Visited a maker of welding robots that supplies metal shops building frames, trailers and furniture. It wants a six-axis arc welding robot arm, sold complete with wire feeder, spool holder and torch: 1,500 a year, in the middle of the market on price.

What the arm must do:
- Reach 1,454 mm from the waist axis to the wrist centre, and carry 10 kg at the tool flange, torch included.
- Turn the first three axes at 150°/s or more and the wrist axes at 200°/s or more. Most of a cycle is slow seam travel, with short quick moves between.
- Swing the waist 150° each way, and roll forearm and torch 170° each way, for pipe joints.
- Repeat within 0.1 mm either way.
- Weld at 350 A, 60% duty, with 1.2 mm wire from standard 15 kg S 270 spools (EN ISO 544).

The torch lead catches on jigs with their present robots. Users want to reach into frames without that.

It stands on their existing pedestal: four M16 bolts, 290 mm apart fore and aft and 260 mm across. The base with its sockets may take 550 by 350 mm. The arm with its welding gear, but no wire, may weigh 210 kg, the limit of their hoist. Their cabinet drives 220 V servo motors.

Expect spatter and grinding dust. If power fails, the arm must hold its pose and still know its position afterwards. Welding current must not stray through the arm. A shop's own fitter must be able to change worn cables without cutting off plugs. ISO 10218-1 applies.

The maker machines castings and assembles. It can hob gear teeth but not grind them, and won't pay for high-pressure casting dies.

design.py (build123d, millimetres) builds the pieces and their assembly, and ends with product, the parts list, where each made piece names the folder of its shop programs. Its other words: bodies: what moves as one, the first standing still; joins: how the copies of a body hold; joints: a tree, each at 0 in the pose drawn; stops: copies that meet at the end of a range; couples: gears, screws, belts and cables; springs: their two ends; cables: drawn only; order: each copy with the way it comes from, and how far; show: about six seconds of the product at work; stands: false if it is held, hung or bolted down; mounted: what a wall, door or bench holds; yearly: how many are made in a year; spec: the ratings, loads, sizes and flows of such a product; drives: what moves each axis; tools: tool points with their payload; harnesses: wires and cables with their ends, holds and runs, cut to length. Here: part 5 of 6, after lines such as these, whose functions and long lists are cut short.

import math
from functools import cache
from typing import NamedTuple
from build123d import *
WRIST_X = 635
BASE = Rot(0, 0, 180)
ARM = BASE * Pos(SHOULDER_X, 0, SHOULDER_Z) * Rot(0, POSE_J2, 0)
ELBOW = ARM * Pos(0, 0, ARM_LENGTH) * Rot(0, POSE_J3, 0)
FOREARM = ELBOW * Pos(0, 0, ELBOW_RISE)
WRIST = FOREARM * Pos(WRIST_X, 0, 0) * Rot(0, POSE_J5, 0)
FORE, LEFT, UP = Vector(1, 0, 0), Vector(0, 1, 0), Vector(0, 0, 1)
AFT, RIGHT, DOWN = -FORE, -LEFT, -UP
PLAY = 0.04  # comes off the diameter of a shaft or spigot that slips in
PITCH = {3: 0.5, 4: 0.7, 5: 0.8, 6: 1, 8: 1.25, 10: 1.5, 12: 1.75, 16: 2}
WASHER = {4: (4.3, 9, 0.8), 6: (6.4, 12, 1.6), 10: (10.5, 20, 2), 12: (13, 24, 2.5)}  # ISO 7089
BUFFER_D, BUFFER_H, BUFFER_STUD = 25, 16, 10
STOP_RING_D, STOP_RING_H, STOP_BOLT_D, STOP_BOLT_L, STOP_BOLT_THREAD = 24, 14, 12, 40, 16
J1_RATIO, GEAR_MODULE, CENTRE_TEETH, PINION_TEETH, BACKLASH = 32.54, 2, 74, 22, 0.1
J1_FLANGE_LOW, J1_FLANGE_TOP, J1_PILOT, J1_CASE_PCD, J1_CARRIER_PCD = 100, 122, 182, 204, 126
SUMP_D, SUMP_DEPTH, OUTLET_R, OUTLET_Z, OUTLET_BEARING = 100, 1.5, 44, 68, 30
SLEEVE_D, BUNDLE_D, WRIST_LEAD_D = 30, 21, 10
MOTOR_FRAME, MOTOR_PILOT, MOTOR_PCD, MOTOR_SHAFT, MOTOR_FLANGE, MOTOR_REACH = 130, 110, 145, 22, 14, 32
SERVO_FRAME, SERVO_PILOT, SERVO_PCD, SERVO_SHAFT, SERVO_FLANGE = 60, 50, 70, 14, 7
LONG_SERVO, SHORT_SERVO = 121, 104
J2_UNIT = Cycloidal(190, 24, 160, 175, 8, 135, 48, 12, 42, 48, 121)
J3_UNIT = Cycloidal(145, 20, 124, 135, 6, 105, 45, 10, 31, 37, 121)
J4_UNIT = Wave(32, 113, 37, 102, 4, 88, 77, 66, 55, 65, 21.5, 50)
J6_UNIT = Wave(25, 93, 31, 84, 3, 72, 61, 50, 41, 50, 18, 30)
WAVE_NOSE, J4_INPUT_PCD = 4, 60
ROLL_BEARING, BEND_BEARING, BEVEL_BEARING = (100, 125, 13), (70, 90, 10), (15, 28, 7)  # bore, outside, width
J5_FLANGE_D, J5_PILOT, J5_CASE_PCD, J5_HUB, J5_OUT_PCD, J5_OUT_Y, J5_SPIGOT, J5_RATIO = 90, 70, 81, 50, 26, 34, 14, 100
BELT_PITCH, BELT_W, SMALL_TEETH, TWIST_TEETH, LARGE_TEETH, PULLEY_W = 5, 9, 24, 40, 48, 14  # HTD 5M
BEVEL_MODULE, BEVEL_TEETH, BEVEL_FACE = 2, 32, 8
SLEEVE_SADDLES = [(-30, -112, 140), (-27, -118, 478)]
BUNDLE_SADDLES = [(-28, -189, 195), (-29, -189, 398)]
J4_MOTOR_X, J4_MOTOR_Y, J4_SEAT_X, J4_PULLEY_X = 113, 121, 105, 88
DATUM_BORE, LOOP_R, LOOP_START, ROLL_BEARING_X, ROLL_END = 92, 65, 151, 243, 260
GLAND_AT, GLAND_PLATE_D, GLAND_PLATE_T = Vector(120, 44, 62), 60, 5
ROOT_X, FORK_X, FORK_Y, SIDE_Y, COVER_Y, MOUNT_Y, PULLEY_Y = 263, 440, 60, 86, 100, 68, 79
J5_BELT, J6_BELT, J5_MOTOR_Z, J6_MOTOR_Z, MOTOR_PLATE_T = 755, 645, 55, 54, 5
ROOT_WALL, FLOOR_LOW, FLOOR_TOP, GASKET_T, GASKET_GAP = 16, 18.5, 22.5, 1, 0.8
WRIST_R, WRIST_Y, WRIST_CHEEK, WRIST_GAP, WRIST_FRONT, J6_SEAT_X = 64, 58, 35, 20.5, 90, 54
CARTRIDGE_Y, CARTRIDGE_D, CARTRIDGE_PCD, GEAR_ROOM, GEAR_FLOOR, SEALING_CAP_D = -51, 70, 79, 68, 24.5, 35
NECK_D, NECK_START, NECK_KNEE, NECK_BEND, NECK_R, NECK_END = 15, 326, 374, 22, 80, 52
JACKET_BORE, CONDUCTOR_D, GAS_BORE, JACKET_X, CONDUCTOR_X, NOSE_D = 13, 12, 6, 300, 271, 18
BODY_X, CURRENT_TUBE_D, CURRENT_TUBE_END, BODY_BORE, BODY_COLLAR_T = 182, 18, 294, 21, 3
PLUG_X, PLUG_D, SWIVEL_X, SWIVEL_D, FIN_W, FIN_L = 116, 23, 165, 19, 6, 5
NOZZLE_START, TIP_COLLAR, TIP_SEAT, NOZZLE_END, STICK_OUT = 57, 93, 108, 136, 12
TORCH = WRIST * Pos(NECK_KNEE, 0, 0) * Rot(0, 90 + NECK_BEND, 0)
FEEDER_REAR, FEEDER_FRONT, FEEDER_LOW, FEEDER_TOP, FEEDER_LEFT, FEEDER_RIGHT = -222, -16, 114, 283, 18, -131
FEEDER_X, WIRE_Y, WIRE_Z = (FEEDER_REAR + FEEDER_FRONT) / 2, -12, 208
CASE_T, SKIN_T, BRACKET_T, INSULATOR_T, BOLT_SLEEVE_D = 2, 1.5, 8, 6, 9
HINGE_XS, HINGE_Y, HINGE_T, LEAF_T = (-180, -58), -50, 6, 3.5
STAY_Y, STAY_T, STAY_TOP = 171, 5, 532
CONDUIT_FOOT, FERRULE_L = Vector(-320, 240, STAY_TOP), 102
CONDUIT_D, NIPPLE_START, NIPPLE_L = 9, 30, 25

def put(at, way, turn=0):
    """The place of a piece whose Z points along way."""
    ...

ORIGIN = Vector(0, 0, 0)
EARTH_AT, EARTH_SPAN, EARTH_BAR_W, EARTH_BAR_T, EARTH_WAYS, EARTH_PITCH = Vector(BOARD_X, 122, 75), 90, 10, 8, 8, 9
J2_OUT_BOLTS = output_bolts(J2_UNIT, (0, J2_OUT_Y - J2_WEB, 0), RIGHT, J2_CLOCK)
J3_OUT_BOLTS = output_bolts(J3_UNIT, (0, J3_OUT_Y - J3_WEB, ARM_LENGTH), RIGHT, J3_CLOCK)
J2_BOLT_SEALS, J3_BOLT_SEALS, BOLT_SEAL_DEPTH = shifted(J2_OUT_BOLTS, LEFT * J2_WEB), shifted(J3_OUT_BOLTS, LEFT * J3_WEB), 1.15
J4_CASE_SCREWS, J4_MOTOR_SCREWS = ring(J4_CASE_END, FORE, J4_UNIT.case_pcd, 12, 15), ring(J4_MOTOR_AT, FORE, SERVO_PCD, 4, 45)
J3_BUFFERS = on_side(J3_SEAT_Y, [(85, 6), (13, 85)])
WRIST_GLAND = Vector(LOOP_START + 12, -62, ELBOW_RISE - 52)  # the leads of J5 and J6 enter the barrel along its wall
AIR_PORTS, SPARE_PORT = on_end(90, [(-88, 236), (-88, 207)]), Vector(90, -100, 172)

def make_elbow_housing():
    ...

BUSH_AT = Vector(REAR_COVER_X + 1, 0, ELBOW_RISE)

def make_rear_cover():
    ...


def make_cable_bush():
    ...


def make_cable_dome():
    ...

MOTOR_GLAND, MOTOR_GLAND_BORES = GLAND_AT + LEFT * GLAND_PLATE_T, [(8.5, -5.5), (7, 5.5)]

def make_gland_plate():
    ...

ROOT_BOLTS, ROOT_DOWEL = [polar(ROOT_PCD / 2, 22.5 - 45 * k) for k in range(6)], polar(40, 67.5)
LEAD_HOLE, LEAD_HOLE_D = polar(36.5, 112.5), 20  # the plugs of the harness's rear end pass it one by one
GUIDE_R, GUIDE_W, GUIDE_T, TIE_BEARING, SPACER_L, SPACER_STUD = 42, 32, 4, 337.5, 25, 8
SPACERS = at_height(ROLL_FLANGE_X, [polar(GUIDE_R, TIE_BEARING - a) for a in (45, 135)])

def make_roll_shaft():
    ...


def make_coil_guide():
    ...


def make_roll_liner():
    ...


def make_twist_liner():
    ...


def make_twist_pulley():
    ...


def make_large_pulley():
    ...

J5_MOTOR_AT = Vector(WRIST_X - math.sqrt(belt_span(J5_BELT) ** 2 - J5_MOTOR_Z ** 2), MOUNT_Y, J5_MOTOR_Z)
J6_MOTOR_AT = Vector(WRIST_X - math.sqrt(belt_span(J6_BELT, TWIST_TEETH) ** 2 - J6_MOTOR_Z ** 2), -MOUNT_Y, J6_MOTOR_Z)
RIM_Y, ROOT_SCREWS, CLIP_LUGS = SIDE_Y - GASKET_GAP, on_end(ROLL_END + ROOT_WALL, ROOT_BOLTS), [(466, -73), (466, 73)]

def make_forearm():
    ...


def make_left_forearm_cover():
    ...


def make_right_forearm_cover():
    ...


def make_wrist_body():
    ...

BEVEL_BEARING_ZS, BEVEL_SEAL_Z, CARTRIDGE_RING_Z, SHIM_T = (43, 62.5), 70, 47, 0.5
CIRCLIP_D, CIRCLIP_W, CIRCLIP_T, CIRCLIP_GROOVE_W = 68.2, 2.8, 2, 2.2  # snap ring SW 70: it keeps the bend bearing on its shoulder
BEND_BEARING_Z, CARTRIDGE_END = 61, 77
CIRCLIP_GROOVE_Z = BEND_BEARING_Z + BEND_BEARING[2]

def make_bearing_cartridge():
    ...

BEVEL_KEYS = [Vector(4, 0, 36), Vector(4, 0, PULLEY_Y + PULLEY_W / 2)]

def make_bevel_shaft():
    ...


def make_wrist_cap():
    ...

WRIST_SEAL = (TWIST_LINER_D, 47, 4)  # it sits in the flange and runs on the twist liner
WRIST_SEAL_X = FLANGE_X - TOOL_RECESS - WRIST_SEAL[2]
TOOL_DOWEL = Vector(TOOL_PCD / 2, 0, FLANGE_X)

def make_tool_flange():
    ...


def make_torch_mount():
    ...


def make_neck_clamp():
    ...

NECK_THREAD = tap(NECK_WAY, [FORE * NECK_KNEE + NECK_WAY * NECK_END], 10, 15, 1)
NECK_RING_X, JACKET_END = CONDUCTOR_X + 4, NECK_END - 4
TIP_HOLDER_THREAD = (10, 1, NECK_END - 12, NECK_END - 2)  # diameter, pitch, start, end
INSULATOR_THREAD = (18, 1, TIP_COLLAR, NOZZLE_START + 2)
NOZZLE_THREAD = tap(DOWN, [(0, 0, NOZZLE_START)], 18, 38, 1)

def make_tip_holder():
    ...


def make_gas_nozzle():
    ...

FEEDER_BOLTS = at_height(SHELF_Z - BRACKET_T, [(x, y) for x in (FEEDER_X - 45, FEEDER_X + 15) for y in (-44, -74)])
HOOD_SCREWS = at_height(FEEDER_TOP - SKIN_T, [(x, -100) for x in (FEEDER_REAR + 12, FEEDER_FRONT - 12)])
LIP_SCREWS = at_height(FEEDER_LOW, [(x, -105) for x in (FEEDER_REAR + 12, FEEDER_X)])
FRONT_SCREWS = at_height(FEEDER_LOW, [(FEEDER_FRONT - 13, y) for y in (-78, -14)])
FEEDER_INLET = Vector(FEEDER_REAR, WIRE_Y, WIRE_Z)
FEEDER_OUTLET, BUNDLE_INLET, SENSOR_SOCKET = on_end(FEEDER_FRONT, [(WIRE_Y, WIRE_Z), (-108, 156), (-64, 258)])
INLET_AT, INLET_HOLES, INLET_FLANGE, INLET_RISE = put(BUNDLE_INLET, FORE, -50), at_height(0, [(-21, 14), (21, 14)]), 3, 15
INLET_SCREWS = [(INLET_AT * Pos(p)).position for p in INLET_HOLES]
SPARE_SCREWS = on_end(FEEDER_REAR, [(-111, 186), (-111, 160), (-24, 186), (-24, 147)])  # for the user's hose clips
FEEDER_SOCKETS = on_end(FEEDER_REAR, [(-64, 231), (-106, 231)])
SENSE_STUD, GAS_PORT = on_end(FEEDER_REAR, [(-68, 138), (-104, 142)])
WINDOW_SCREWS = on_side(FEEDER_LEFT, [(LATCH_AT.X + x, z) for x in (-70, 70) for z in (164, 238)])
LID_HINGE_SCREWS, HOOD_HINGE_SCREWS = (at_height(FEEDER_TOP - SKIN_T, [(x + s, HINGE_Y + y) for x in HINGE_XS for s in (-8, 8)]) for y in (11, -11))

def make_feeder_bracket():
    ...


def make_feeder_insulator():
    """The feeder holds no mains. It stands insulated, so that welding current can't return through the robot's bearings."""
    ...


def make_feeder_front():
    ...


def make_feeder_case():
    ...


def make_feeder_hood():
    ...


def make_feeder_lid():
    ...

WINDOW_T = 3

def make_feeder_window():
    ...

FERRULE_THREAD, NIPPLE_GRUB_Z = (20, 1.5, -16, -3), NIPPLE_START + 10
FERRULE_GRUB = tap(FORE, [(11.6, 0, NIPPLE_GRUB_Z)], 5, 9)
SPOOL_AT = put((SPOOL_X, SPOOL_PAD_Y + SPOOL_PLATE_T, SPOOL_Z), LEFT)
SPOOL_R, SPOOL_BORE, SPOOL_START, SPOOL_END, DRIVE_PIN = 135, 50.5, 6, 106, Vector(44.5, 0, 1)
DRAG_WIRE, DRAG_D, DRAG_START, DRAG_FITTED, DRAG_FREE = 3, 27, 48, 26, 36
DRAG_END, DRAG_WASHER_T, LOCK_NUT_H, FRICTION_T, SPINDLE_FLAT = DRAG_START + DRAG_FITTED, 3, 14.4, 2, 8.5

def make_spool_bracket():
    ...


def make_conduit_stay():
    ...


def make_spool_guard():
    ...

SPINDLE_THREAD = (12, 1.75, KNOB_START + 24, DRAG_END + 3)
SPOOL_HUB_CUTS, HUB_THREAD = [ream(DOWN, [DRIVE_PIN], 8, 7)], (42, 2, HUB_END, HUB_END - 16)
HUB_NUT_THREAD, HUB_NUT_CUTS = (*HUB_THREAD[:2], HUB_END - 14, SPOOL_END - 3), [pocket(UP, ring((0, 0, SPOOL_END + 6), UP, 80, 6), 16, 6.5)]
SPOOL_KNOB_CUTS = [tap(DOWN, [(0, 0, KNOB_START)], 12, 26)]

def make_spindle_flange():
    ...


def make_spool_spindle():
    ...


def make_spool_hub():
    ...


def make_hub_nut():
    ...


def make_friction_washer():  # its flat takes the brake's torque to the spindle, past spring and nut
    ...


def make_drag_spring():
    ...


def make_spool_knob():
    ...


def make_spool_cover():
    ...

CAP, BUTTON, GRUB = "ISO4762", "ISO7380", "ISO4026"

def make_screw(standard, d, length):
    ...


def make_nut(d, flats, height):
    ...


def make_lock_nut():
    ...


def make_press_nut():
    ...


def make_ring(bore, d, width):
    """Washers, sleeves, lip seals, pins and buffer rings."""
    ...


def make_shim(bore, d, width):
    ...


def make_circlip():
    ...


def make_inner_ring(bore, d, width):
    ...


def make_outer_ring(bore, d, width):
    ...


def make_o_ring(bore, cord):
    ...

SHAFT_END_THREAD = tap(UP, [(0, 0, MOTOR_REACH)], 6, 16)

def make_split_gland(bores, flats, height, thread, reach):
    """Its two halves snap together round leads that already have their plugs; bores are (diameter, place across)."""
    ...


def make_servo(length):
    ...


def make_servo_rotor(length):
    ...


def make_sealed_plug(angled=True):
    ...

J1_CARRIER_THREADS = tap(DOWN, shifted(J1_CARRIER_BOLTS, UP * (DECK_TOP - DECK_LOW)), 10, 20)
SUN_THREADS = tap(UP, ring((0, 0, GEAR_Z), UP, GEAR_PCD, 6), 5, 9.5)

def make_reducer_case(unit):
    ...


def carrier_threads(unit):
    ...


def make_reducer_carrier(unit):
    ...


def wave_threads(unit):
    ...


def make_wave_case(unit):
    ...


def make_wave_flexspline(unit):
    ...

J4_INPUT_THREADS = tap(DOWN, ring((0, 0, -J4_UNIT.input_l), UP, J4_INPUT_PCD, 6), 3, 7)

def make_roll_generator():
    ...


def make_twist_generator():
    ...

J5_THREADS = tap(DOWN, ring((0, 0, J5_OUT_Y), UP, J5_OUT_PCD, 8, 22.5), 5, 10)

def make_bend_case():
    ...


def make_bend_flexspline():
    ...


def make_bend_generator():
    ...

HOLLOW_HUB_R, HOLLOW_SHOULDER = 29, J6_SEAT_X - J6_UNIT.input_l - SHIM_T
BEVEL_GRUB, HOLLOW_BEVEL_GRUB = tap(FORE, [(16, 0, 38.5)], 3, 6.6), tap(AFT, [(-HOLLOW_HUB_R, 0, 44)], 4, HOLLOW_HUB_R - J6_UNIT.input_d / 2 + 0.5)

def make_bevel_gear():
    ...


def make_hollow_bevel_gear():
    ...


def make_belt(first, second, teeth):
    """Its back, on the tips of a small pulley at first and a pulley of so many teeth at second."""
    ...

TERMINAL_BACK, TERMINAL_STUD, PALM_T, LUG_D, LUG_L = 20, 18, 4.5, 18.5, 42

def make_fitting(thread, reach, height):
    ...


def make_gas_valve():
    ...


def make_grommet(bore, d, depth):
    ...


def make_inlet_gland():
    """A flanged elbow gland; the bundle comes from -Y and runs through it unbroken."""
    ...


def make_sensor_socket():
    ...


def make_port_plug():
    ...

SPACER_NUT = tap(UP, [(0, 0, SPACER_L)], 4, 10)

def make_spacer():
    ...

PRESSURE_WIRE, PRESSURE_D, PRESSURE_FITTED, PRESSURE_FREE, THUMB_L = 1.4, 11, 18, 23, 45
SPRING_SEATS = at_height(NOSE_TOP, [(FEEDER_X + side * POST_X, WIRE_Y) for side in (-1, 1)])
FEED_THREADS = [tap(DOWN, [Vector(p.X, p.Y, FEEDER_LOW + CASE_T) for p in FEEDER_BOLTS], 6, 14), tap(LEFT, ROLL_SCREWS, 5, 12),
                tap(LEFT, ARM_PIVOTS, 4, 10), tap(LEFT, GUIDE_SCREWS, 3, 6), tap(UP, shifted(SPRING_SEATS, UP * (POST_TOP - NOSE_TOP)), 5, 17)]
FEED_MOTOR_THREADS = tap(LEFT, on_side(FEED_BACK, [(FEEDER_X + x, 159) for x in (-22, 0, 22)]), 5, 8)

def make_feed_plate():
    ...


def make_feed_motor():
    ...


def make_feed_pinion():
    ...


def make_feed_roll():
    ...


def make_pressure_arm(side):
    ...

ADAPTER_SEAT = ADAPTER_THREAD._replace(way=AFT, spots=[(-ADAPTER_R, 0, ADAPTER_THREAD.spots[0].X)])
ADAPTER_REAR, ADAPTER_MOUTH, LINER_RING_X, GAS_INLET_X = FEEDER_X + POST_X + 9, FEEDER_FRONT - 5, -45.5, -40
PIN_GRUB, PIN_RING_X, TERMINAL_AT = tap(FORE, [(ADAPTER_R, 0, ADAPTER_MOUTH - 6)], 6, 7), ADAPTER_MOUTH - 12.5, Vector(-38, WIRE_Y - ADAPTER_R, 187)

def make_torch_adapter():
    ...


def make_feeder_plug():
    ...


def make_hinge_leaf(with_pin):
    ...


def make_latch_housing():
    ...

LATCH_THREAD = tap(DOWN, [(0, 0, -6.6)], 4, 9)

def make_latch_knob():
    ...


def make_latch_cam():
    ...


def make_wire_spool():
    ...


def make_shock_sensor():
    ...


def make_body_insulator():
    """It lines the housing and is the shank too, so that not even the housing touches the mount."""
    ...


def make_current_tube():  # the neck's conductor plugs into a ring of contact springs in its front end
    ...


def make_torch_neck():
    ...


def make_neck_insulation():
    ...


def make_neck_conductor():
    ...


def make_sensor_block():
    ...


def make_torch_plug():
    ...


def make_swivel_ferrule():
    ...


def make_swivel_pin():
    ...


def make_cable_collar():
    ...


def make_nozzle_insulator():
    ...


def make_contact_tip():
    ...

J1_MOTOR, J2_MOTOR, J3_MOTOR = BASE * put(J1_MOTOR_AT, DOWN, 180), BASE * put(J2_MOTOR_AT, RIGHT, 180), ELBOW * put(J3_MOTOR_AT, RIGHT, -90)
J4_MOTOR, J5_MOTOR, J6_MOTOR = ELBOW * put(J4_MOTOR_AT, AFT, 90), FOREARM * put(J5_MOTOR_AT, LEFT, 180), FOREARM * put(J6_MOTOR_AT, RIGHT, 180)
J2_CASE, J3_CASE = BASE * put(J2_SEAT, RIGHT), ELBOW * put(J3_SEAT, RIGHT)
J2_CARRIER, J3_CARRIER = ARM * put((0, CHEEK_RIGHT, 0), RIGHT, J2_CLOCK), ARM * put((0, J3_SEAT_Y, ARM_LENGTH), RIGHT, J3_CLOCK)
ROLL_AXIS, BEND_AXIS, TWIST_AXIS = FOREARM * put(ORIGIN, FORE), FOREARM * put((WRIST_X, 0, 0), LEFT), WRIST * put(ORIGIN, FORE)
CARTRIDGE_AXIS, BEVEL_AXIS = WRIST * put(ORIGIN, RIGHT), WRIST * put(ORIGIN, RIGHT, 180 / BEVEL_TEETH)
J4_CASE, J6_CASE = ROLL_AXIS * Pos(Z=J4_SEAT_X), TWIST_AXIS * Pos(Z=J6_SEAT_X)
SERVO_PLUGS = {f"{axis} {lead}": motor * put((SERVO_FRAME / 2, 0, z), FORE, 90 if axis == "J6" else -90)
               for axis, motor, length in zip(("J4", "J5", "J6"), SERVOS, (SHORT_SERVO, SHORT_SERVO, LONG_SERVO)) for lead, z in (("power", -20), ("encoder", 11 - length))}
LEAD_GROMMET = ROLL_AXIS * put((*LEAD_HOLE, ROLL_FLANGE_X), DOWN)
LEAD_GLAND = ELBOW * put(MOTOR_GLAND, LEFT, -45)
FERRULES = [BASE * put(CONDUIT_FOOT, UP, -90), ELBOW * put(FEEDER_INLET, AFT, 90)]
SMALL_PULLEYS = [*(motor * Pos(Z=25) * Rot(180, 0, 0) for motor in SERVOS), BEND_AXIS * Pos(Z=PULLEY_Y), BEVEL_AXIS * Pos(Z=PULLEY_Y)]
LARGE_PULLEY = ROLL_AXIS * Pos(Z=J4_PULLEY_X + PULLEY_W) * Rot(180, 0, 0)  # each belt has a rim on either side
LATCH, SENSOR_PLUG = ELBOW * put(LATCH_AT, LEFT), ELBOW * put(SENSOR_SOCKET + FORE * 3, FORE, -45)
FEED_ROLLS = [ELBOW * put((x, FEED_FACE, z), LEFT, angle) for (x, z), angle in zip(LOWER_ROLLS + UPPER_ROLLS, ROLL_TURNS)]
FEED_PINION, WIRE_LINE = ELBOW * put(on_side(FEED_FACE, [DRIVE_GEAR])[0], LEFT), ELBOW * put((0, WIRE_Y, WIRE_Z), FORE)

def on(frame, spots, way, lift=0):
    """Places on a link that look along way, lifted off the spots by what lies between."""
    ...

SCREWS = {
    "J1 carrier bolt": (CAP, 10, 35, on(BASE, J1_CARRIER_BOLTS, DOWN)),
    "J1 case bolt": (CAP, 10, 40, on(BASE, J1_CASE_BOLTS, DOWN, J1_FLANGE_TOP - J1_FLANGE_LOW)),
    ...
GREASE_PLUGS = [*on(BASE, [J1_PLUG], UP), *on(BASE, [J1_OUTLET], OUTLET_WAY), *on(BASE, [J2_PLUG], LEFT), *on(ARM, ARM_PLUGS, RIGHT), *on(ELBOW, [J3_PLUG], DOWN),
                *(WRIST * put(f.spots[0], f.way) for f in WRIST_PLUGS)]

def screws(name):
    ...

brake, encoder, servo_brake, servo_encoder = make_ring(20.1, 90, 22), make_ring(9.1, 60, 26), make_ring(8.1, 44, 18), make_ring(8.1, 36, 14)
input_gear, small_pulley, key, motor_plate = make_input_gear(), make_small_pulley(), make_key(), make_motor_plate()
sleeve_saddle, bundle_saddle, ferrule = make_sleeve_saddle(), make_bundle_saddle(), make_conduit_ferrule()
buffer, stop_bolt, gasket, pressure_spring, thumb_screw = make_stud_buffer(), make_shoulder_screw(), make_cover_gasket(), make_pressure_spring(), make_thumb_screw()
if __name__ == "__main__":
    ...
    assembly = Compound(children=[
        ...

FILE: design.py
        *[p * make_o_ring(14, 1.5) for p in on(ARM, J2_BOLT_SEALS, RIGHT, BOLT_SEAL_DEPTH / 2)],  # J2 bolt O-ring
        *[p * make_o_ring(12, 1.5) for p in on(ARM, J3_BOLT_SEALS, RIGHT, BOLT_SEAL_DEPTH / 2)],  # J3 bolt O-ring
        *[p * make_ring(*WASHER[12]) for p in on(ARM, J2_OUT_BOLTS, RIGHT)],  # J2 output washer
        *[p * make_ring(*WASHER[10]) for p in on(ARM, J3_OUT_BOLTS, RIGHT)],  # J3 output washer
        *[p * sleeve_saddle for p in on(ARM, SLEEVE_SADDLES, RIGHT)],  # Sleeve saddle
        *[p * bundle_saddle for p in on(ARM, BUNDLE_SADDLES, RIGHT)],  # Bundle saddle
        J3_CASE * make_reducer_case(J3_UNIT),  # J3 reducer case-1
        J3_CARRIER * make_reducer_carrier(J3_UNIT),  # J3 reducer carrier-1
        J3_MOTOR * input_gear,  # J3 input gear-1
        J3_CASE * Pos(Z=-6) * make_o_ring(J3_UNIT.pilot - 3.5, 2),  # J3 case O-ring-1
        J3_CASE * Pos(Z=J3_UNIT.length - 2.4) * make_o_ring(J3_UNIT.output_d - 3.5, 2),  # J3 output O-ring-1
        *[p * make_ring(STOP_BOLT_D, STOP_RING_D, STOP_RING_H) for p in on(ELBOW, J3_BUFFERS, RIGHT)],  # J3 buffer
        *[p * stop_bolt for p in on(ELBOW, J3_BUFFERS, RIGHT, STOP_RING_H)],  # J3 buffer screw
        ELBOW * make_elbow_housing(),  # Elbow housing-1
        ELBOW * make_rear_cover(),  # Rear cover-1
        ELBOW * put(BUSH_AT, AFT) * make_cable_bush(),  # Cable bush-1
        ELBOW * make_cable_dome(),  # Cable dome-1
        *[p * make_fitting(10, 7, 14) for p in on(ELBOW, AIR_PORTS, AFT)],  # Air fitting
        ELBOW * put(SPARE_PORT, AFT) * make_port_plug(),  # Port plug-1
        ELBOW * make_gland_plate(),  # Gland plate-1
        LEAD_GLAND * make_split_gland(MOTOR_GLAND_BORES, 36, 16, 32, GLAND_PLATE_T),  # Motor lead gland-1
        ELBOW * put(WRIST_GLAND, RIGHT) * make_split_gland([(WRIST_LEAD_D, 0)], 24, 16, 20, 8),  # Wrist lead gland-1
        J4_MOTOR * make_servo(SHORT_SERVO),  # J4 motor-1
        J4_MOTOR * make_servo_rotor(SHORT_SERVO),  # J4 rotor-1
        J4_MOTOR * Pos(Z=23 - SHORT_SERVO) * servo_brake,  # J4 brake-1
        J4_MOTOR * Pos(Z=3 - SHORT_SERVO) * servo_encoder,  # J4 encoder-1
        SERVO_PLUGS["J4 power"] * make_sealed_plug(),  # J4 power plug-1
        SERVO_PLUGS["J4 encoder"] * make_sealed_plug(),  # J4 encoder plug-1
        J5_MOTOR * make_servo(SHORT_SERVO),  # J5 motor-1
        J5_MOTOR * make_servo_rotor(SHORT_SERVO),  # J5 rotor-1
        J5_MOTOR * Pos(Z=23 - SHORT_SERVO) * servo_brake,  # J5 brake-1
        J5_MOTOR * Pos(Z=3 - SHORT_SERVO) * servo_encoder,  # J5 encoder-1
        SERVO_PLUGS["J5 power"] * make_sealed_plug(),  # J5 power plug-1
        SERVO_PLUGS["J5 encoder"] * make_sealed_plug(),  # J5 encoder plug-1
        J6_MOTOR * make_servo(LONG_SERVO),  # J6 motor-1
        J6_MOTOR * make_servo_rotor(LONG_SERVO),  # J6 rotor-1
        J6_MOTOR * Pos(Z=23 - LONG_SERVO) * servo_brake,  # J6 brake-1
        J6_MOTOR * Pos(Z=3 - LONG_SERVO) * servo_encoder,  # J6 encoder-1
        SERVO_PLUGS["J6 power"] * make_sealed_plug(angled=False),  # J6 power plug-1
        SERVO_PLUGS["J6 encoder"] * make_sealed_plug(),  # J6 encoder plug-1
        *[p * make_ring(*WASHER[4]) for p in on(ELBOW, J4_MOTOR_SCREWS, FORE, SERVO_FLANGE)],  # J4 motor washer
        *[p * small_pulley for p in SMALL_PULLEYS[:4]],  # Small pulley
        SMALL_PULLEYS[4] * make_twist_pulley(),  # Twist pulley-1
        LARGE_PULLEY * make_large_pulley(),  # Large pulley-1
        LARGE_PULLEY * make_belt((J4_MOTOR_Y, 0), (0, 0), LARGE_TEETH),  # J4 belt-1
        FOREARM * put((0, PULLEY_Y + PULLEY_W, 0), RIGHT) * make_belt((J5_MOTOR_AT.X, J5_MOTOR_Z), (WRIST_X, 0), SMALL_TEETH),  # J5 belt-1
        FOREARM * put((0, -PULLEY_Y, 0), RIGHT) * make_belt((J6_MOTOR_AT.X, J6_MOTOR_Z), (WRIST_X, 0), TWIST_TEETH),  # J6 belt-1
        ROLL_AXIS * make_roll_shaft(),  # Roll shaft-1
        ROLL_AXIS * make_coil_guide(),  # Coil guide-1
        *[place * make_spacer() for place in on(ROLL_AXIS, SPACERS, DOWN)],  # Guide spacer
        LEAD_GROMMET * make_grommet(WRIST_LEAD_D, LEAD_HOLE_D, 12),  # Wrist lead grommet-1
        ROLL_AXIS * Pos(*ROOT_DOWEL, ROLL_END - 10) * make_ring(0, 6, 18),  # Forearm dowel-1
        *[BEVEL_AXIS * Pos(p) * key for p in BEVEL_KEYS],  # Key
        ROLL_AXIS * Pos(Z=ROLL_BEARING_X) * make_inner_ring(*ROLL_BEARING),  # Roll bearing inner ring-1
        ROLL_AXIS * Pos(Z=ROLL_BEARING_X) * make_outer_ring(*ROLL_BEARING),  # Roll bearing outer ring-1
        J4_CASE * make_wave_case(J4_UNIT),  # J4 reducer case-1
        J4_CASE * Rot(0, 0, 22.5) * make_wave_flexspline(J4_UNIT),  # J4 flexspline-1
        J4_CASE * make_roll_generator(),  # J4 wave generator-1
        ROLL_AXIS * make_roll_liner(),  # Roll liner-1
        FOREARM * make_forearm(),  # Forearm-1
        *[p * make_ring(*WASHER[6]) for p in on(FOREARM, ROOT_SCREWS, FORE)],  # Forearm washer
        *[FOREARM * put((0, side * (SIDE_Y - GASKET_GAP / 2), 0), RIGHT) * gasket for side in (1, -1)],  # Cover gasket
        FOREARM * make_left_forearm_cover(),  # Left forearm cover-1
        FOREARM * make_right_forearm_cover(),  # Right forearm cover-1
        *[p * motor_plate for p in (J5_MOTOR, J6_MOTOR)],  # Motor plate
        BEND_AXIS * make_bend_case(),  # J5 reducer case-1
        WRIST * put(ORIGIN, LEFT) * make_bend_flexspline(),  # J5 flexspline-1
        BEND_AXIS * make_bend_generator(),  # J5 wave generator-1
        WRIST * make_wrist_body(),  # Wrist body-1
        CARTRIDGE_AXIS * Pos(Z=WRIST_GAP) * make_ring(0, SEALING_CAP_D, 4),  # Sealing cap-1
        CARTRIDGE_AXIS * make_bearing_cartridge(),  # Bearing cartridge-1
        CARTRIDGE_AXIS * Pos(Z=CARTRIDGE_RING_Z) * make_o_ring(CARTRIDGE_D - 3.5, 2),  # Cartridge O-ring-1
        *[CARTRIDGE_AXIS * Pos(Z=z) * make_inner_ring(*BEVEL_BEARING) for z in BEVEL_BEARING_ZS],  # Bevel bearing inner ring
        *[CARTRIDGE_AXIS * Pos(Z=z) * make_outer_ring(*BEVEL_BEARING) for z in BEVEL_BEARING_ZS],  # Bevel bearing outer ring
        CARTRIDGE_AXIS * Pos(Z=BEVEL_SEAL_Z) * make_ring(18, BEVEL_BEARING[1], 6),  # Bevel lip seal-1
        CARTRIDGE_AXIS * Pos(Z=BEND_BEARING_Z) * make_inner_ring(*BEND_BEARING),  # Bend bearing inner ring-1
        CARTRIDGE_AXIS * Pos(Z=BEND_BEARING_Z) * make_outer_ring(*BEND_BEARING),  # Bend bearing outer ring-1
        CARTRIDGE_AXIS * Pos(Z=CIRCLIP_GROOVE_Z + CIRCLIP_GROOVE_W - CIRCLIP_T) * make_circlip(),  # Bend circlip-1
        CARTRIDGE_AXIS * Pos(Z=BEVEL_BEARING_ZS[0] - SHIM_T) * make_shim(SERVO_SHAFT, 18, SHIM_T),  # Bevel shim-1
        TWIST_AXIS * Pos(Z=HOLLOW_SHOULDER) * make_shim(42, 49, SHIM_T),  # Hollow bevel shim-1
        BEVEL_AXIS * make_bevel_shaft(),  # Bevel shaft-1
        BEVEL_AXIS * make_bevel_gear(),  # Bevel gear-1
        TWIST_AXIS * make_hollow_bevel_gear(),  # Hollow bevel gear-1
        J6_CASE * make_wave_case(J6_UNIT),  # J6 reducer case-1
        J6_CASE * make_wave_flexspline(J6_UNIT),  # J6 flexspline-1
        J6_CASE * make_twist_generator(),  # J6 wave generator-1
        TWIST_AXIS * Pos(Z=WRIST_SEAL_X) * make_ring(*WRIST_SEAL),  # Wrist lip seal-1

        TWIST_AXIS * make_wrist_cap(),  # Wrist cap-1
        TWIST_AXIS * make_tool_flange(),  # Tool flange-1
        TWIST_AXIS * make_twist_liner(),  # Twist liner-1
        TWIST_AXIS * Pos(TOOL_DOWEL + DOWN * 6) * make_ring(0, 4, 12),  # Flange dowel-1
        WRIST * make_torch_mount(),  # Torch mount-1
        TWIST_AXIS * make_shock_sensor(),  # Shock sensor-1
        TWIST_AXIS * make_sensor_block(),  # Shock sensor switch-1
        TWIST_AXIS * make_body_insulator(),  # Torch body insulator-1
        TWIST_AXIS * make_current_tube(),  # Current tube-1
        TWIST_AXIS * make_torch_plug(),  # Torch cable plug-1
        TWIST_AXIS * make_swivel_ferrule(),  # Swivel ferrule-1
        TWIST_AXIS * make_swivel_pin(),  # Swivel pin-1
        TWIST_AXIS * Pos(Z=SWIVEL_X) * make_shim(SWIVEL_D, PLUG_D, BODY_X - SWIVEL_X),  # Swivel sleeve-1
        TWIST_AXIS * make_cable_collar(),  # Torch cable collar-1
        TWIST_AXIS * Pos(Z=NECK_RING_X) * make_o_ring(CONDUCTOR_D - 2, 1),  # Neck O-ring-1
        WRIST * make_neck_clamp(),  # Neck clamp-1
        WRIST * make_torch_neck(),  # Torch neck-1
        WRIST * make_neck_insulation(),  # Neck insulation-1
        WRIST * make_neck_conductor(),  # Neck conductor-1
        TORCH * make_nozzle_insulator(),  # Nozzle insulator-1
        TORCH * make_tip_holder(),  # Tip holder-1
        TORCH * make_contact_tip(),  # Contact tip-1
        TORCH * make_gas_nozzle(),  # Gas nozzle-1
        ELBOW * make_feeder_bracket(),  # Feeder bracket-1
        ELBOW * make_feeder_insulator(),  # Feeder insulator-1
        *[p * make_ring(6.2, BOLT_SLEEVE_D, INSULATOR_T + CASE_T) for p in on(ELBOW, FEEDER_BOLTS, UP, BRACKET_T)],  # Feeder bolt sleeve
        ELBOW * make_feeder_case(),  # Feeder case-1
        ELBOW * make_feeder_front(),  # Feeder front-1
        ELBOW * make_feeder_hood(),  # Feeder hood-1
        ELBOW * make_feeder_lid(),  # Feeder lid-1
        ELBOW * make_feeder_window(),  # Feeder window-1
        *[p * make_press_nut() for p in on(ELBOW, HOOD_SCREWS[:1], DOWN, CASE_T) + on(ELBOW, LIP_SCREWS, UP, CASE_T) + on(ELBOW, SPARE_SCREWS, FORE, CASE_T)],  # Case press nut
        *[p * make_press_nut() for p in on(ELBOW, HOOD_SCREWS[1:], DOWN, CASE_T) + on(ELBOW, FRONT_SCREWS, UP, 2 * CASE_T) + on(ELBOW, INLET_SCREWS, AFT, CASE_T)],  # Front press nut
        *[p * make_press_nut() for p in on(ELBOW, HOOD_HINGE_SCREWS, DOWN)],  # Hood press nut
        *[p * make_press_nut() for p in on(ELBOW, LID_HINGE_SCREWS, DOWN)],  # Lid press nut
        *[p * make_nut(3, 5.5, 2.4) for p in on(ELBOW, WINDOW_SCREWS, RIGHT, SKIN_T + WINDOW_T)],  # Window nut
        *[ELBOW * Pos(x, HINGE_Y, FEEDER_TOP) * Rot(0, 0, 180) * make_hinge_leaf(False) for x in HINGE_XS],  # Hood hinge leaf
        *[ELBOW * Pos(x, HINGE_Y, FEEDER_TOP) * make_hinge_leaf(True) for x in HINGE_XS],  # Lid hinge leaf
        LATCH * make_latch_housing(),  # Latch housing-1
        LATCH * make_latch_knob(),  # Latch knob-1
        LATCH * make_latch_cam(),  # Latch cam-1
        LATCH * Pos(Z=-SKIN_T - 3) * make_nut(16, 20, 3),  # Latch nut-1
        ELBOW * make_feed_plate(),  # Feed plate-1
        ELBOW * make_feed_motor(),  # Feed motor-1
        FEED_PINION * make_feed_pinion(),  # Feed pinion-1
        *[p * make_feed_roll() for p in FEED_ROLLS],  # Feed roll
        ELBOW * Pos(X=FEEDER_X) * make_pressure_arm(-1),  # Rear pressure arm-1
        ELBOW * Pos(X=FEEDER_X) * make_pressure_arm(1),  # Front pressure arm-1
        *[p * pressure_spring for p in on(ELBOW, SPRING_SEATS, UP)],  # Pressure spring
        *[p * thumb_screw for p in on(ELBOW, SPRING_SEATS, UP, PRESSURE_FITTED)],  # Thumb screw
        *[WIRE_LINE * Pos(Z=FEEDER_X + x - 10) * make_ring(2, 6 - PLAY, 20) for x in (-53, 0, 53)],  # Wire guide
        WIRE_LINE * make_torch_adapter(),  # Torch adapter-1
        WIRE_LINE * Pos(Z=LINER_RING_X) * make_o_ring(4, 1),  # Liner O-ring-1
        WIRE_LINE * make_feeder_plug(),  # Feeder cable plug-1
        WIRE_LINE * Pos(Z=PIN_RING_X) * make_o_ring(8, 1),  # Power pin O-ring-1
        ELBOW * put(SENSOR_SOCKET, FORE) * make_sensor_socket(),  # Sensor socket-1
        ELBOW * put(SENSOR_SOCKET + AFT * CASE_T, AFT) * make_nut(8, 13, 4),  # Sensor socket nut-1
        SENSOR_PLUG * make_sealed_plug(),  # Sensor plug-1
        ELBOW * put(GAS_PORT, AFT) * make_gas_valve(),  # Gas valve-1
        ELBOW * put(GAS_PORT, AFT) * make_nut(12, 18, 6),  # Gas valve nut-1
        ELBOW * put(SENSE_STUD, AFT) * make_fitting(12, 14, 26),  # Arc sense socket-1
        ELBOW * put(SENSE_STUD + FORE * CASE_T, FORE) * make_nut(12, 18, 6),  # Arc sense nut-1
        *[p * make_nut(20, 26, 5) for p in on(ELBOW, FEEDER_SOCKETS, FORE, CASE_T)],  # Feeder socket nut
        ELBOW * INLET_AT * make_inlet_gland(),  # Inlet gland-1
        *[p * ferrule for p in FERRULES],  # Conduit ferrule
        *[p * Pos(Z=NIPPLE_START) * make_ring(2.5, CONDUIT_D, NIPPLE_L) for p in FERRULES],  # Conduit nipple
        *[p * make_nut(20, 30, 10) for p in on(BASE, [CONDUIT_FOOT], DOWN, STAY_T) + on(ELBOW, [FEEDER_INLET], FORE, CASE_T)],  # Ferrule nut
        BASE * make_spool_bracket(),  # Spool bracket-1
        BASE * make_conduit_stay(),  # Conduit stay-1
        BASE * SPOOL_AT * make_spool_guard(),  # Spool guard-1
        BASE * SPOOL_AT * make_spindle_flange(),  # Spindle flange-1
        BASE * SPOOL_AT * make_spool_spindle(),  # Spool spindle-1
        BASE * SPOOL_AT * make_spool_hub(),  # Spool hub-1
        BASE * SPOOL_AT * Pos(DRIVE_PIN) * make_ring(0, 8, 24),  # Spool driving pin-1
        BASE * SPOOL_AT * Pos(Z=DRAG_START - FRICTION_T) * make_friction_washer(),  # Friction washer-1
        BASE * SPOOL_AT * Pos(Z=DRAG_START) * make_drag_spring(),  # Drag spring-1
        BASE * SPOOL_AT * Pos(Z=DRAG_END) * make_ring(13, 37, DRAG_WASHER_T),  # Drag washer-1
        BASE * SPOOL_AT * Pos(Z=DRAG_END + DRAG_WASHER_T) * make_lock_nut(),  # Drag nut-1
        BASE * SPOOL_AT * make_wire_spool(),  # Wire spool-1
        BASE * SPOOL_AT * make_hub_nut(),  # Hub nut-1
        BASE * SPOOL_AT * make_spool_cover(),  # Spool cover-1
        BASE * SPOOL_AT * make_spool_knob(),  # Spool knob-1
        *screws("J1 carrier bolt"),  # J1 carrier bolt
        *screws("J1 case bolt"),  # J1 case bolt
        *screws("Centre gear screw"),  # Centre gear screw
        *screws("Pinion screw with thread lock"),  # Pinion screw with thread lock
        *screws("J1 motor bolt"),  # J1 motor bolt
        *screws("Connector plate screw"),  # Connector plate screw
        *screws("Socket screw"),  # Socket screw
        *screws("Board screw"),  # Board screw
        *screws("Tie plate screw"),  # Tie plate screw
        *screws("Earth screw"),  # Earth screw
        *screws("Plate earth screw"),  # Plate earth screw
        *[p * make_screw(GRUB, 10, 8) for p in GREASE_PLUGS],  # Grease plug
        *screws("J2 case bolt"),  # J2 case bolt
        *screws("J2 motor bolt"),  # J2 motor bolt
        *screws("Input gear screw"),  # Input gear screw
        *screws("J2 output bolt"),  # J2 output bolt
        *screws("Guard screw"),  # Guard screw
        *screws("Cable bridge screw with thread lock"),  # Cable bridge screw with thread lock
        *screws("Turret lid screw"),  # Turret lid screw
        *screws("Saddle screw"),  # Saddle screw
        *screws("J3 output bolt"),  # J3 output bolt
        *screws("J3 case bolt"),  # J3 case bolt
        *screws("J3 motor bolt"),  # J3 motor bolt
        *screws("J4 case screw"),  # J4 case screw
        *screws("Large pulley screw"),  # Large pulley screw
        *screws("J4 motor screw"),  # J4 motor screw
        *screws("Coil guide screw with thread lock"),  # Coil guide screw with thread lock
        *screws("Forearm bolt"),  # Forearm bolt
        *screws("J4 output screw"),  # J4 output screw
        *screws("Rear cover screw"),  # Rear cover screw
        *screws("Cable bush screw"),  # Cable bush screw
        *screws("Dome screw"),  # Dome screw
        *screws("Gland plate screw"),  # Gland plate screw
        *screws("Pulley set screw"),  # Pulley set screw
        *screws("J5 motor screw"),  # J5 motor screw
        *screws("J6 motor screw"),  # J6 motor screw
        *screws("J5 plate screw"),  # J5 plate screw
        *screws("J6 plate screw"),  # J6 plate screw
        *screws("J5 case screw"),  # J5 case screw
        *screws("J5 output screw"),  # J5 output screw
        *screws("Left cover screw"),  # Left cover screw
        *screws("Right cover screw"),  # Right cover screw
        *screws("Cartridge screw"),  # Cartridge screw
        *screws("Bevel set screw"),  # Bevel set screw
        *screws("Hollow bevel set screw"),  # Hollow bevel set screw
        *screws("J6 case screw"),  # J6 case screw
        *screws("J6 output screw"),  # J6 output screw
        *screws("Torch mount screw"),  # Torch mount screw
        *screws("Torch pinch screw"),  # Torch pinch screw
        *screws("Neck clamp screw"),  # Neck clamp screw
        *screws("Feeder bracket screw with thread lock"),  # Feeder bracket screw with thread lock
        *screws("Feeder bolt"),  # Feeder bolt
        *screws("Feed motor screw"),  # Feed motor screw
        *screws("Adapter screw"),  # Adapter screw
        *screws("Pressure arm screw"),  # Pressure arm screw
        *screws("Power pin set screw"),  # Power pin set screw
        *screws("Conduit set screw"),  # Conduit set screw
        *screws("Inlet gland screw"),  # Inlet gland screw
        *screws("Feeder rear screw"),  # Feeder rear screw
        *screws("Guide set screw"),  # Guide set screw
        *screws("Feed roll screw"),  # Feed roll screw
        *screws("Feeder front screw"),  # Feeder front screw
        *screws("Hood screw"),  # Hood screw
        *screws("Hood lip screw"),  # Hood lip screw
        *screws("Hood hinge screw"),  # Hood hinge screw
        *screws("Lid hinge screw"),  # Lid hinge screw
        *screws("Window screw"),  # Window screw
        *screws("Latch screw"),  # Latch screw
        *screws("Spool bracket bolt with thread lock"),  # Spool bracket bolt with thread lock
        *screws("Spindle bolt"),  # Spindle bolt
        *screws("Spool guard screw"),  # Spool guard screw
    ])


# ================================================================ bill of pieces
WHITE, BLACK, RED, STEEL, DARK_STEEL = "#f3f3f1 paint", "#2b2b2d paint", "#c8283f paint", "steel", "blackened steel"
IRON, CAST_ALU, BAR_ALU, PLATE, SHEET, ACETAL = "ductile iron", "aluminium A356", "aluminium 6061-T6", "mild steel S235", "steel DC01", "acetal (POM)"
MADE = {
    (IRON, WHITE): ["Base", "Turret"],
    (CAST_ALU, WHITE): ["Lower arm", "Elbow housing", "Rear cover", "Cable dome", "Forearm", "Left forearm cover", "Right forearm cover", "Wrist body"],
    (CAST_ALU, BLACK): ["Torch mount"],
    (BAR_ALU, WHITE): ["Wrist cap"],
    (BAR_ALU, "aluminium"): ["Small pulley", "Twist pulley", "Large pulley", "Bearing cartridge"],
    ("aluminium 7075-T6", "aluminium"): ["Roll shaft"],
    ("alloy steel 42CrMo4", DARK_STEEL): ["J1 stop pin"],
    (BAR_ALU, "#2b2b2d anodised aluminium"): ["Roll liner", "Twist liner"],
    ("case-hardening steel 16MnCr5", STEEL): ["Centre gear", "Pinion"],
    ("steel C45", DARK_STEEL): ["Cable tube", "Bevel shaft", "Tool flange", "Spindle flange", "Spool spindle"],
    (PLATE, "#9a8045 zinc steel"): ["Connector plate"],
    (PLATE, BLACK): ["Gland plate", "Feeder bracket", "Spool bracket", "Conduit stay"],
    (PLATE, "zinc steel"): ["Motor plate"],
    (SHEET, "zinc steel"): ["Sleeve saddle", "Bundle saddle", "Cable bridge", "Tie plate", "Friction washer"],
    (SHEET, BLACK): ["Cable guard", "Turret lid", "Feeder case", "Feeder front", "Feeder hood"],
    (SHEET, RED): ["Feeder lid"],
    (ACETAL, "#2b2b2d plastic"): ["Cable bush", "Coil guide", "Tube liner", "Tube mouth", "Spool hub", "Hub nut", "Feeder insulator", "Conduit ferrule"],
    (ACETAL, "#454547 plastic"): ["Spool knob"],
    ("PC", "clear"): ["Spool cover"],
    ("acrylic", "clear"): ["Spool guard"],
    ("acrylic", "#4a4a4c plastic"): ["Feeder window"],
    ("rubber NBR", "black rubber"): ["Cover gasket"],
    ("copper", "copper"): ["Neck clamp", "Tip holder"],
    ("copper", "#a8434a copper"): ["Gas nozzle"],
    ("spring steel", STEEL): ["Drag spring", "Pressure spring"],
    ("FR4", "green plastic"): ["Battery board"],
}


def female(*features):
    return [{"male": False, "d": f.d, "pitch": f.pitch, "from": Vector(p), "to": Vector(p) - f.way * f.depth} for f in features for p in f.spots]


def thread(male, d, pitch, start, end):
    return [{"male": male, "d": d, "pitch": pitch, "from": [0, 0, start], "to": [0, 0, end]}]


def unit(name, *parts):
    """One bought article: its parts as (piece, grams, finish, material, threads)."""
    return {p[0]: {"bought": name, "grams": p[1], "finish": p[2], "material": p[3], **({"threads": p[4]} if len(p) > 4 else {})} for p in parts}


def large_motor(axis, rating, grams):
    return unit(f"AC servo motor, 130 frame, 220 V {rating} 3000 rpm (4500 at most), with shaft lip seal, 24 V brake 12 N m and 17-bit multi-turn absolute encoder",
                (f"{axis} motor", grams * 62 // 100, "#232325 paint", "steel"), (f"{axis} rotor", grams * 27 // 100, STEEL, "steel", female(SHAFT_END_THREAD)),
                (f"{axis} brake", 800, DARK_STEEL, "steel"), (f"{axis} encoder", 90, "green plastic", "PBT"),
                *((f"{axis} {lead} plug", mass, "nickel", "brass") for lead, mass in (("power", 25), ("brake", 10), ("encoder", 5))))


def small_motor(axis, rating="200 W 0.64 N m", stator_grams=760, rotor_grams=300):
    return unit(f"AC servo motor, 60 frame, IP67, 220 V {rating} 3000 rpm (6000 at most), with 24 V brake 1.3 N m, 17-bit multi-turn absolute encoder and screwed, sealed plugs",
                (f"{axis} motor", stator_grams, "#303032 paint", "aluminium"), (f"{axis} rotor", rotor_grams, STEEL, "steel"),
                (f"{axis} brake", 200, DARK_STEEL, "steel"), (f"{axis} encoder", 30, "green plastic", "PBT"),
                *((f"{axis} {lead} plug", 7, "black plastic", "PBT") for lead in ("power", "encoder")))


def cycloidal(axis, sizes, rating, grams):
    return unit(f"two-stage cycloidal reducer, {rating}, {sizes.ratio}:1, with angular contact main bearings and lip seal",
                (f"{axis} reducer case", grams * 36 // 100, WHITE, "steel"), (f"{axis} reducer carrier", grams * 60 // 100, STEEL, "steel", female(carrier_threads(sizes))),
                (f"{axis} input gear", 260, STEEL, "steel"))


def hollow_wave(axis, sizes, rating, grams, *input_threads):
    return unit(f"large-bore strain wave reducer, type FBS-{sizes.size}-{sizes.ratio}-2UH, {sizes.case_d} x {sizes.input_l + sizes.case_t + WAVE_NOSE}, bore {sizes.bore}, "
                f"{sizes.ratio}:1, {rating}, sealed, with input bearings and crossed roller bearing",
                (f"{axis} reducer case", grams * 52 // 100, STEEL, "steel"), (f"{axis} flexspline", grams * 23 // 100, STEEL, "steel", female(wave_threads(sizes))),
                (f"{axis} wave generator", grams * 25 // 100, STEEL, "steel", *input_threads))


RUBBER = ("black rubber", "rubber NBR")
CUT_THREADS = {"Tip holder": thread(True, *TIP_HOLDER_THREAD), "Conduit ferrule": thread(True, *FERRULE_THREAD) + female(FERRULE_GRUB), "Spool spindle": thread(True, *SPINDLE_THREAD),
               "Gas nozzle": female(NOZZLE_THREAD), "Spool knob": female(*SPOOL_KNOB_CUTS),
               "Spool hub": thread(False, *HUB_THREAD), "Hub nut": thread(True, *HUB_NUT_THREAD)}
PIECES = {
    **{name: {"folder": name.lower().replace(" ", "_"), "material": material, "finish": finish, **({"threads": CUT_THREADS[name]} if name in CUT_THREADS else {})}
       for (material, finish), names in MADE.items() for name in names},
    **{name: {"bought": f"{standard} M{d}x{length}"} for name, (standard, d, length, _) in SCREWS.items()},
    **large_motor("J1", "1.5 kW 4.8 N m", 7800), **large_motor("J2", "2 kW 6.4 N m", 9600), **large_motor("J3", "1 kW 3.2 N m", 7200),
    **small_motor("J4"), **small_motor("J5"), **small_motor("J6", "400 W 1.27 N m", 1050, 410),
    **unit(f"hollow two-stage cycloidal reducer, size 50C, 490 N m, {J1_RATIO}:1, with angular contact main bearings and lip seals",
           ("J1 reducer case", 4600, STEEL, "steel"), ("J1 reducer carrier", 9200, STEEL, "steel", female(J1_CARRIER_THREADS)), ("J1 reducer sun", 800, STEEL, "steel", female(SUN_THREADS))),
    **cycloidal("J2", J2_UNIT, "size 40E, 572 N m at a mean of 5 rpm (412 at 15), 1029 to start and stop", 9000),
    **cycloidal("J3", J3_UNIT, "size 20E, 231 N m at a mean of 5 rpm (167 at 15), 412 to start and stop", 4500),
    **hollow_wave("J4", J4_UNIT, "43 N m, 92 to start and stop", 2200, female(J4_INPUT_THREADS)), **hollow_wave("J6", J6_UNIT, "15 N m, 25 to start and stop", 1300),
    **unit(f"strain wave reducer, size 20, {J5_RATIO}:1, sealed, with input shaft and crossed roller bearing",
           ("J5 reducer case", 620, STEEL, "steel"), ("J5 flexspline", 240, STEEL, "steel", female(J5_THREADS)), ("J5 wave generator", 160, STEEL, "steel")),
    **unit(f"spiral mitre gear, module {BEVEL_MODULE}, {BEVEL_TEETH} teeth, hardened and ground, bore 14", ("Bevel gear", 190, STEEL, "hardened steel", female(BEVEL_GRUB))),
    **unit(f"spiral mitre gear, module {BEVEL_MODULE}, {BEVEL_TEETH} teeth, hardened and ground, bore {J6_UNIT.input_d}", ("Hollow bevel gear", 180, STEEL, "hardened steel", female(HOLLOW_BEVEL_GRUB))),
    **unit("toothed belt HTD 425-5M-9", ("J4 belt", 15, *RUBBER)), **unit(f"toothed belt HTD {J5_BELT}-5M-9", ("J5 belt", 27, *RUBBER)),
    **unit(f"toothed belt HTD {J6_BELT}-5M-9", ("J6 belt", 22, *RUBBER)),
    **{f"{name} bearing {ring_name} ring": {"bought": size, "finish": STEEL, "material": "bearing steel"} for ring_name in ("inner", "outer") for name, size in (
        ("Centre", "ball bearing 6812, 60 x 78 x 10"), ("Roll", "ball bearing 6820-2RS, 100 x 125 x 13"),
        ("Bend", "ball bearing 6814-2RS, 70 x 90 x 10"), ("Bevel", "ball bearing 6902-2RS, 15 x 28 x 7"))},
    **{f"{name} O-ring": {"bought": f"ORING {d - 3.5}x2"} for name, d in (("J1 case", J1_PILOT), ("Motor", MOTOR_PILOT), ("J2 case", J2_UNIT.pilot),
       ("J2 output", J2_UNIT.output_d), ("J3 case", J3_UNIT.pilot), ("J3 output", J3_UNIT.output_d), ("Cartridge", CARTRIDGE_D))},
    **{f"{name} O-ring": {"bought": f"ORING {size}"} for name, size in (("J1 carrier", f"{SUMP_D - 4}x2"), ("J2 bolt", "14x1.5"), ("J3 bolt", "12x1.5"), ("Neck", f"{CONDUCTOR_D - 2}x1"),
       ("Liner", "4x1"), ("Power pin", "8x1"))},
    **unit("taper screw plug DIN 906 M10x1", ("Grease plug", 4, DARK_STEEL, "steel", thread(True, 10, 1, 0, -8))),
    **unit("radial lip seal 60 x 75 x 8, NBR", ("Tube lip seal", 22, *RUBBER)), **unit("radial lip seal 40 x 47 x 4, NBR", ("Wrist lip seal", 5, *RUBBER)),
    **unit(f"sealing end cap {SEALING_CAP_D} x 4, NBR", ("Sealing cap", 7, *RUBBER)), **unit("radial lip seal 18 x 28 x 6, NBR", ("Bevel lip seal", 4, *RUBBER)),
    "Bend circlip": {"bought": f"external snap ring SW {BEND_BEARING[0]}, section {CIRCLIP_W} x {CIRCLIP_T}", "grams": 10, "finish": DARK_STEEL, "material": "spring steel", "flexible": True},
    # The two shims are picked at assembly, and set the mesh and backlash of the mitre gears.
    **unit("shim ring 14 x 18 x 0.5", ("Bevel shim", 0.4, STEEL, "steel")), **unit("shim ring 42 x 49 x 0.5", ("Hollow bevel shim", 2, STEEL, "steel")),
    **unit(f"polyurethane stop buffer {BUFFER_D} x {BUFFER_H} on a steel plate with stud M8", ("J2 buffer", 20, "black plastic", "polyurethane", thread(True, 8, 1.25, 0, -BUFFER_STUD))),
    **unit(f"polyurethane buffer ring {STOP_BOLT_D} x {STOP_RING_D} x {STOP_RING_H}", ("J3 buffer", 6, "black plastic", "polyurethane")),
    **unit(f"shoulder screw ISO 7379, {STOP_BOLT_D} x {STOP_BOLT_L}, M10, class 12.9",
           ("J3 buffer screw", 62, DARK_STEEL, "hardened steel", thread(True, 10, 1.5, -STOP_BOLT_L, -STOP_BOLT_L - STOP_BOLT_THREAD))),
    **unit("parallel key DIN 6885 A 5 x 5 x 12", ("Key", 2, STEEL, "steel")), **unit("shaft end washer 6.4 x 30 x 2", ("Pinion washer", 10, STEEL, "steel")),
    **unit("modular heavy-duty socket 16B with two levers, frame with leading earth contacts, 9 crimp contacts of 40 A and 24 of 10 A, 250 V",
           ("Socket housing", 190, "#a9aaa8 paint", "aluminium"), ("Socket frame", 70, "zinc", "zinc"), ("Socket insert", 80, "#8d8d88 plastic", "PC")),
    **unit("heavy-duty socket 16B with two levers, 40 crimp contacts, 250 V 10 A",
           ("Signal socket housing", 190, "#a9aaa8 paint", "aluminium"), ("Signal socket insert", 90, "#8d8d88 plastic", "PC")),
    **unit(f"earth bar with {EARTH_WAYS} screw terminals, 63 A", ("Earth bar", 62, "brass", "brass")),
    **unit("round panel socket, size M23 with panel thread M20, 16 solder contacts of 9 A for 1 mm2, with cap",
           ("Round socket", 45, "#3a3a3c plastic", "PA6", thread(True, 20, 1.5, 0, -16))),
    **unit("insulated welding current terminal M20, 350 A, with rear stud M10", ("Welding terminal", 235, "#d9730d plastic", "copper",
           thread(True, 20, 1.5, 0, -TERMINAL_BACK) + thread(True, 10, 1.5, -TERMINAL_BACK, -TERMINAL_BACK - TERMINAL_STUD))),
    **unit("tubular crimp lug for 70 to 95 mm2 of fine strands, M10", ("Welding lug", 45, "tin", "copper")),
    **unit("conical spring washer 10.5 x 20 x 2", ("Welding lug washer", 4, "zinc steel", "spring steel")), "Welding lug nut": {"bought": "ISO4032 M10"},
    **unit("push-in bulkhead fitting M12, hose 6", ("Bulkhead fitting", 20, "nickel", "brass", thread(True, 12, 1, 0, -14))),
    **unit("push-in bulkhead union M10, hose 6", ("Air fitting", 14, "nickel", "brass", thread(True, 10, 1, 0, -7))),
    **unit("insulated panel socket M12, 4 mm", ("Arc sense socket", 22, "nickel", "brass", thread(True, 12, 1, 0, -14))),
    **{name: {"bought": "panel lock nut M20x1.5", "finish": "nickel", "material": "brass", "threads": thread(False, 20, 1.5, 5, 0)}
       for name in ("Base socket nut", "Feeder socket nut")},
    **{name: {"bought": "ISO4035 M12x1"} for name in ("Fitting nut", "Gas valve nut", "Arc sense nut")},
    "Ferrule nut": {"bought": "ISO4035 M20x1.5"}, "Drag nut": {"bought": "ISO7040 M12"}, **unit("large washer ISO 7093, 13 x 37 x 3", ("Drag washer", 22, "zinc steel", "steel")),
    **{f"{name} washer": {"bought": f"ISO7089 M{d}"} for name, d in (("J2 output", 12), ("J3 output", 10), ("J4 motor", 4), ("Forearm", 6))},
    **unit("insulating sleeve 6.2 x 9 x 8", ("Feeder bolt sleeve", 1, "white plastic", "PA6")),
    "Earth washer": {"bought": "serrated lock washer DIN 6798 A 5.3", "finish": "zinc steel", "material": "spring steel"}, "Window nut": {"bought": "ISO4032 M3"},
    "Flange dowel": {"bought": "ISO2338 4x12"}, "Forearm dowel": {"bought": "ISO2338 6x18"}, **unit("grooved pin ISO 8741, 8 x 24", ("Spool driving pin", 9, STEEL, "steel")),
    **unit(f"angled cable grommet, bore {BUNDLE_D}", ("Bundle grommet", 16, *RUBBER)), **unit("slit cable grommet, bore 30", ("Sleeve grommet", 8, *RUBBER)),
    **unit(f"slit cable grommet, bore {WRIST_LEAD_D}", ("Wrist lead grommet", 3, *RUBBER)), **unit("blanking plug 16", ("Blanking plug", 2, *RUBBER)),
    **unit("split cable gland M32x1.5 for plugged cables, with a slit insert for two", ("Motor lead gland", 26, "black plastic", "PA6", thread(True, 32, 1.5, 0, -GLAND_PLATE_T))),
    **unit("split cable gland M20x1.5 for plugged cables, with a slit insert", ("Wrist lead gland", 12, "black plastic", "PA6", thread(True, 20, 1.5, 0, -8))),
    **unit(f"hexagon spacer M4 x {SPACER_L}, male and female, 7 across flats", ("Guide spacer", 8, "zinc steel", "steel", thread(True, 4, PITCH[4], 0, -SPACER_STUD) + female(SPACER_NUT))),
    **unit("screw plug M16x1.5", ("Port plug", 15, "nickel", "brass", thread(True, 16, 1.5, 0, -6))),
    **unit("panel socket M8, 2 poles, with screwed, angled plug", ("Sensor socket", 6, "nickel", "brass", thread(True, 8, 1, 0, -12)), ("Sensor plug", 7, "black plastic", "PBT")),
    "Sensor socket nut": {"bought": "ISO4035 M8x1"}, **unit("end nipple 9 x 25, crimped on the wire conduit", ("Conduit nipple", 12, "brass", "brass")),
    **unit("insulated air-cooled robot torch body 350 A with shock sensor, normally closed contact",
           ("Shock sensor", 330, "#303032 paint", "aluminium"), ("Shock sensor switch", 70, "copper", "copper"), ("Torch body insulator", 48, "black plastic", "PPS-GF40"),
           ("Current tube", 190, "copper", "copper", thread(False, 14, 1, BODY_X, BODY_X + 14))),
    **unit(f"insulated air-cooled torch neck 350 A, {NECK_BEND} degrees, for tip holders M10x1",
           ("Torch neck", 45, "#b08d62 brass", "brass"), ("Neck insulation", 6, "white plastic", "PTFE"), ("Neck conductor", 110, "copper", "copper", female(NECK_THREAD))),
    **unit("rotary torch cable coupling 350 A, M14x1, endless, gas-tight, with two signal slip rings",
           ("Torch cable plug", 10, "black plastic", "PA6-GF30"), ("Swivel ferrule", 85, "brass", "brass"), ("Swivel pin", 70, "brass", "brass", thread(True, 14, 1, BODY_X, BODY_X + 12)),
           ("Swivel sleeve", 3, "black plastic", "PA6-GF30"), ("Torch cable collar", 40, "copper", "brass")),
    **unit("torch cable plug with power pin 12", ("Feeder cable plug", 70, "black plastic", "brass")),
    **unit("contact tip M6 x 34 for 1.2 mm wire", ("Contact tip", 11, "copper", "copper", thread(True, 6, 1, TIP_SEAT, TIP_SEAT - 7))),
    **unit("nozzle insulator M18x1 for 350 A torches, for 300 C", ("Nozzle insulator", 14, "#5a4632 plastic", "glass-bonded mica", thread(True, *INSULATOR_THREAD))),
    **unit("four-roll wire drive for 0.9 to 1.2 mm, worm gear motor 24 V 100 W with encoder, 290 rpm 3 N m",
           ("Feed plate", 420, "black plastic", "PA6-GF30", female(*FEED_THREADS)), ("Feed motor", 1700, DARK_STEEL, "steel", female(FEED_MOTOR_THREADS)),
           ("Feed pinion", 120, STEEL, "hardened steel"), ("Rear pressure arm", 60, "aluminium", "aluminium"), ("Front pressure arm", 60, "aluminium", "aluminium"),
           ("Torch adapter", 210, "brass", "brass", female(ADAPTER_SEAT, PIN_GRUB))),
    **unit(f"thumb screw M5 x {THUMB_L} with nylon locking patch", ("Thumb screw", 12, "black plastic", "steel", thread(True, 5, 0.8, 0, -THUMB_L))),
    **{f"{side} pressure arm": {"bought": f"{side.lower()} pressure arm with axle, for a four-roll wire drive", "grams": 35, "finish": "aluminium", "material": "aluminium"}
       for side in ("Rear", "Front")},
    **unit("geared feed roll 30, vee groove for 1.2 mm wire", ("Feed roll", 80, STEEL, "hardened steel")), **unit("wire guide tube 6 x 20", ("Wire guide", 4, "brass", "brass")),
    **unit("gas solenoid valve 24 V 6 W", ("Gas valve", 160, "brass", "brass", thread(True, 12, 1, -CASE_T, 20))),
    **unit(f"flanged elbow cable gland for a bundle of {BUNDLE_D}", ("Inlet gland", 28, "black plastic", "PA6")),
    **unit("screw-on hinge 28 x 34, zinc", ("Hood hinge leaf", 15, BLACK, "zinc"), ("Lid hinge leaf", 15, BLACK, "zinc")),
    **{f"{name} press nut": {"bought": "CLINCH M4"} for name in ("Case", "Front", "Hood", "Lid")},
    **unit("quarter-turn latch M16 with wing knob", ("Latch housing", 12, DARK_STEEL, "zinc", thread(True, 16, 1, 0, -4.6)), ("Latch knob", 20, "chrome", "zinc", female(LATCH_THREAD))),
    **unit("latch cam 22", ("Latch cam", 5, "zinc steel", "steel")), **unit("panel lock nut M16x1", ("Latch nut", 3, "zinc steel", "steel", thread(False, 16, 1, 3, 0))),
    "Wire spool": {"bought": "spool S 270 of 1.2 mm welding wire, 15 kg", "grams": 15000, "finish": "black plastic", "material": "steel", "prop": True},
}
COUNT = {**{name: len(row[3]) for name, row in SCREWS.items()}, "Grease plug": len(GREASE_PLUGS), "Case press nut": 7, "Front press nut": 5,
         **dict.fromkeys(("J2 bolt O-ring", "J3 bolt O-ring", "J2 output washer", "J3 output washer", "Forearm washer"), 6),
         **dict.fromkeys(("Small pulley", "Window nut", "Feed roll", "Hood press nut", "Lid press nut", "J4 motor washer", "Feeder bolt sleeve"), 4),
         **dict.fromkeys(("Round socket", "Earth washer", "Bulkhead fitting", "Fitting nut", "Motor O-ring", "Wire guide"), 3),
         **dict.fromkeys(("Base socket nut", "Sleeve grommet", "J2 buffer", "J3 buffer", "J3 buffer screw", "Sleeve saddle", "Bundle saddle",
                          "Air fitting", "Motor plate", "Bevel bearing inner ring", "Bevel bearing outer ring", "Key",
                          "Cover gasket", "Hood hinge leaf", "Lid hinge leaf", "Pressure spring", "Thumb screw", "Feeder socket nut", "Conduit ferrule", "Conduit nipple",
                          "Ferrule nut", "Guide spacer"), 2)}


def each(names):
    """Copies from a list of names: a name without a number stands for all of its copies."""
    return [copy for name in names.split(", ") for copy in ([f"{name}-{k + 1}" for k in range(COUNT.get(name, 1))] if name in PIECES else [name])]


def stator(axis):
    return ", ".join(name for name in (f"{axis} {part}" for part in ("motor", "brake", "encoder", "power plug", "brake plug", "encoder plug")) if name in PIECES)


def world(frame, *point):
    return (frame * Pos(*point)).position if point else frame.position


def heading(frame, way=UP):
    return (world(frame, Vector(way)) - frame.position).normalized()


# ================================================================ bodies and joints
WIRE_DRIVE = "Feed plate, Feed motor, Torch adapter"
TORCH_BODY, TORCH_NECK = "Shock sensor, Shock sensor switch, Torch body insulator, Current tube", "Torch neck, Neck insulation, Neck conductor"
BODIES = {
    "base": "Base",
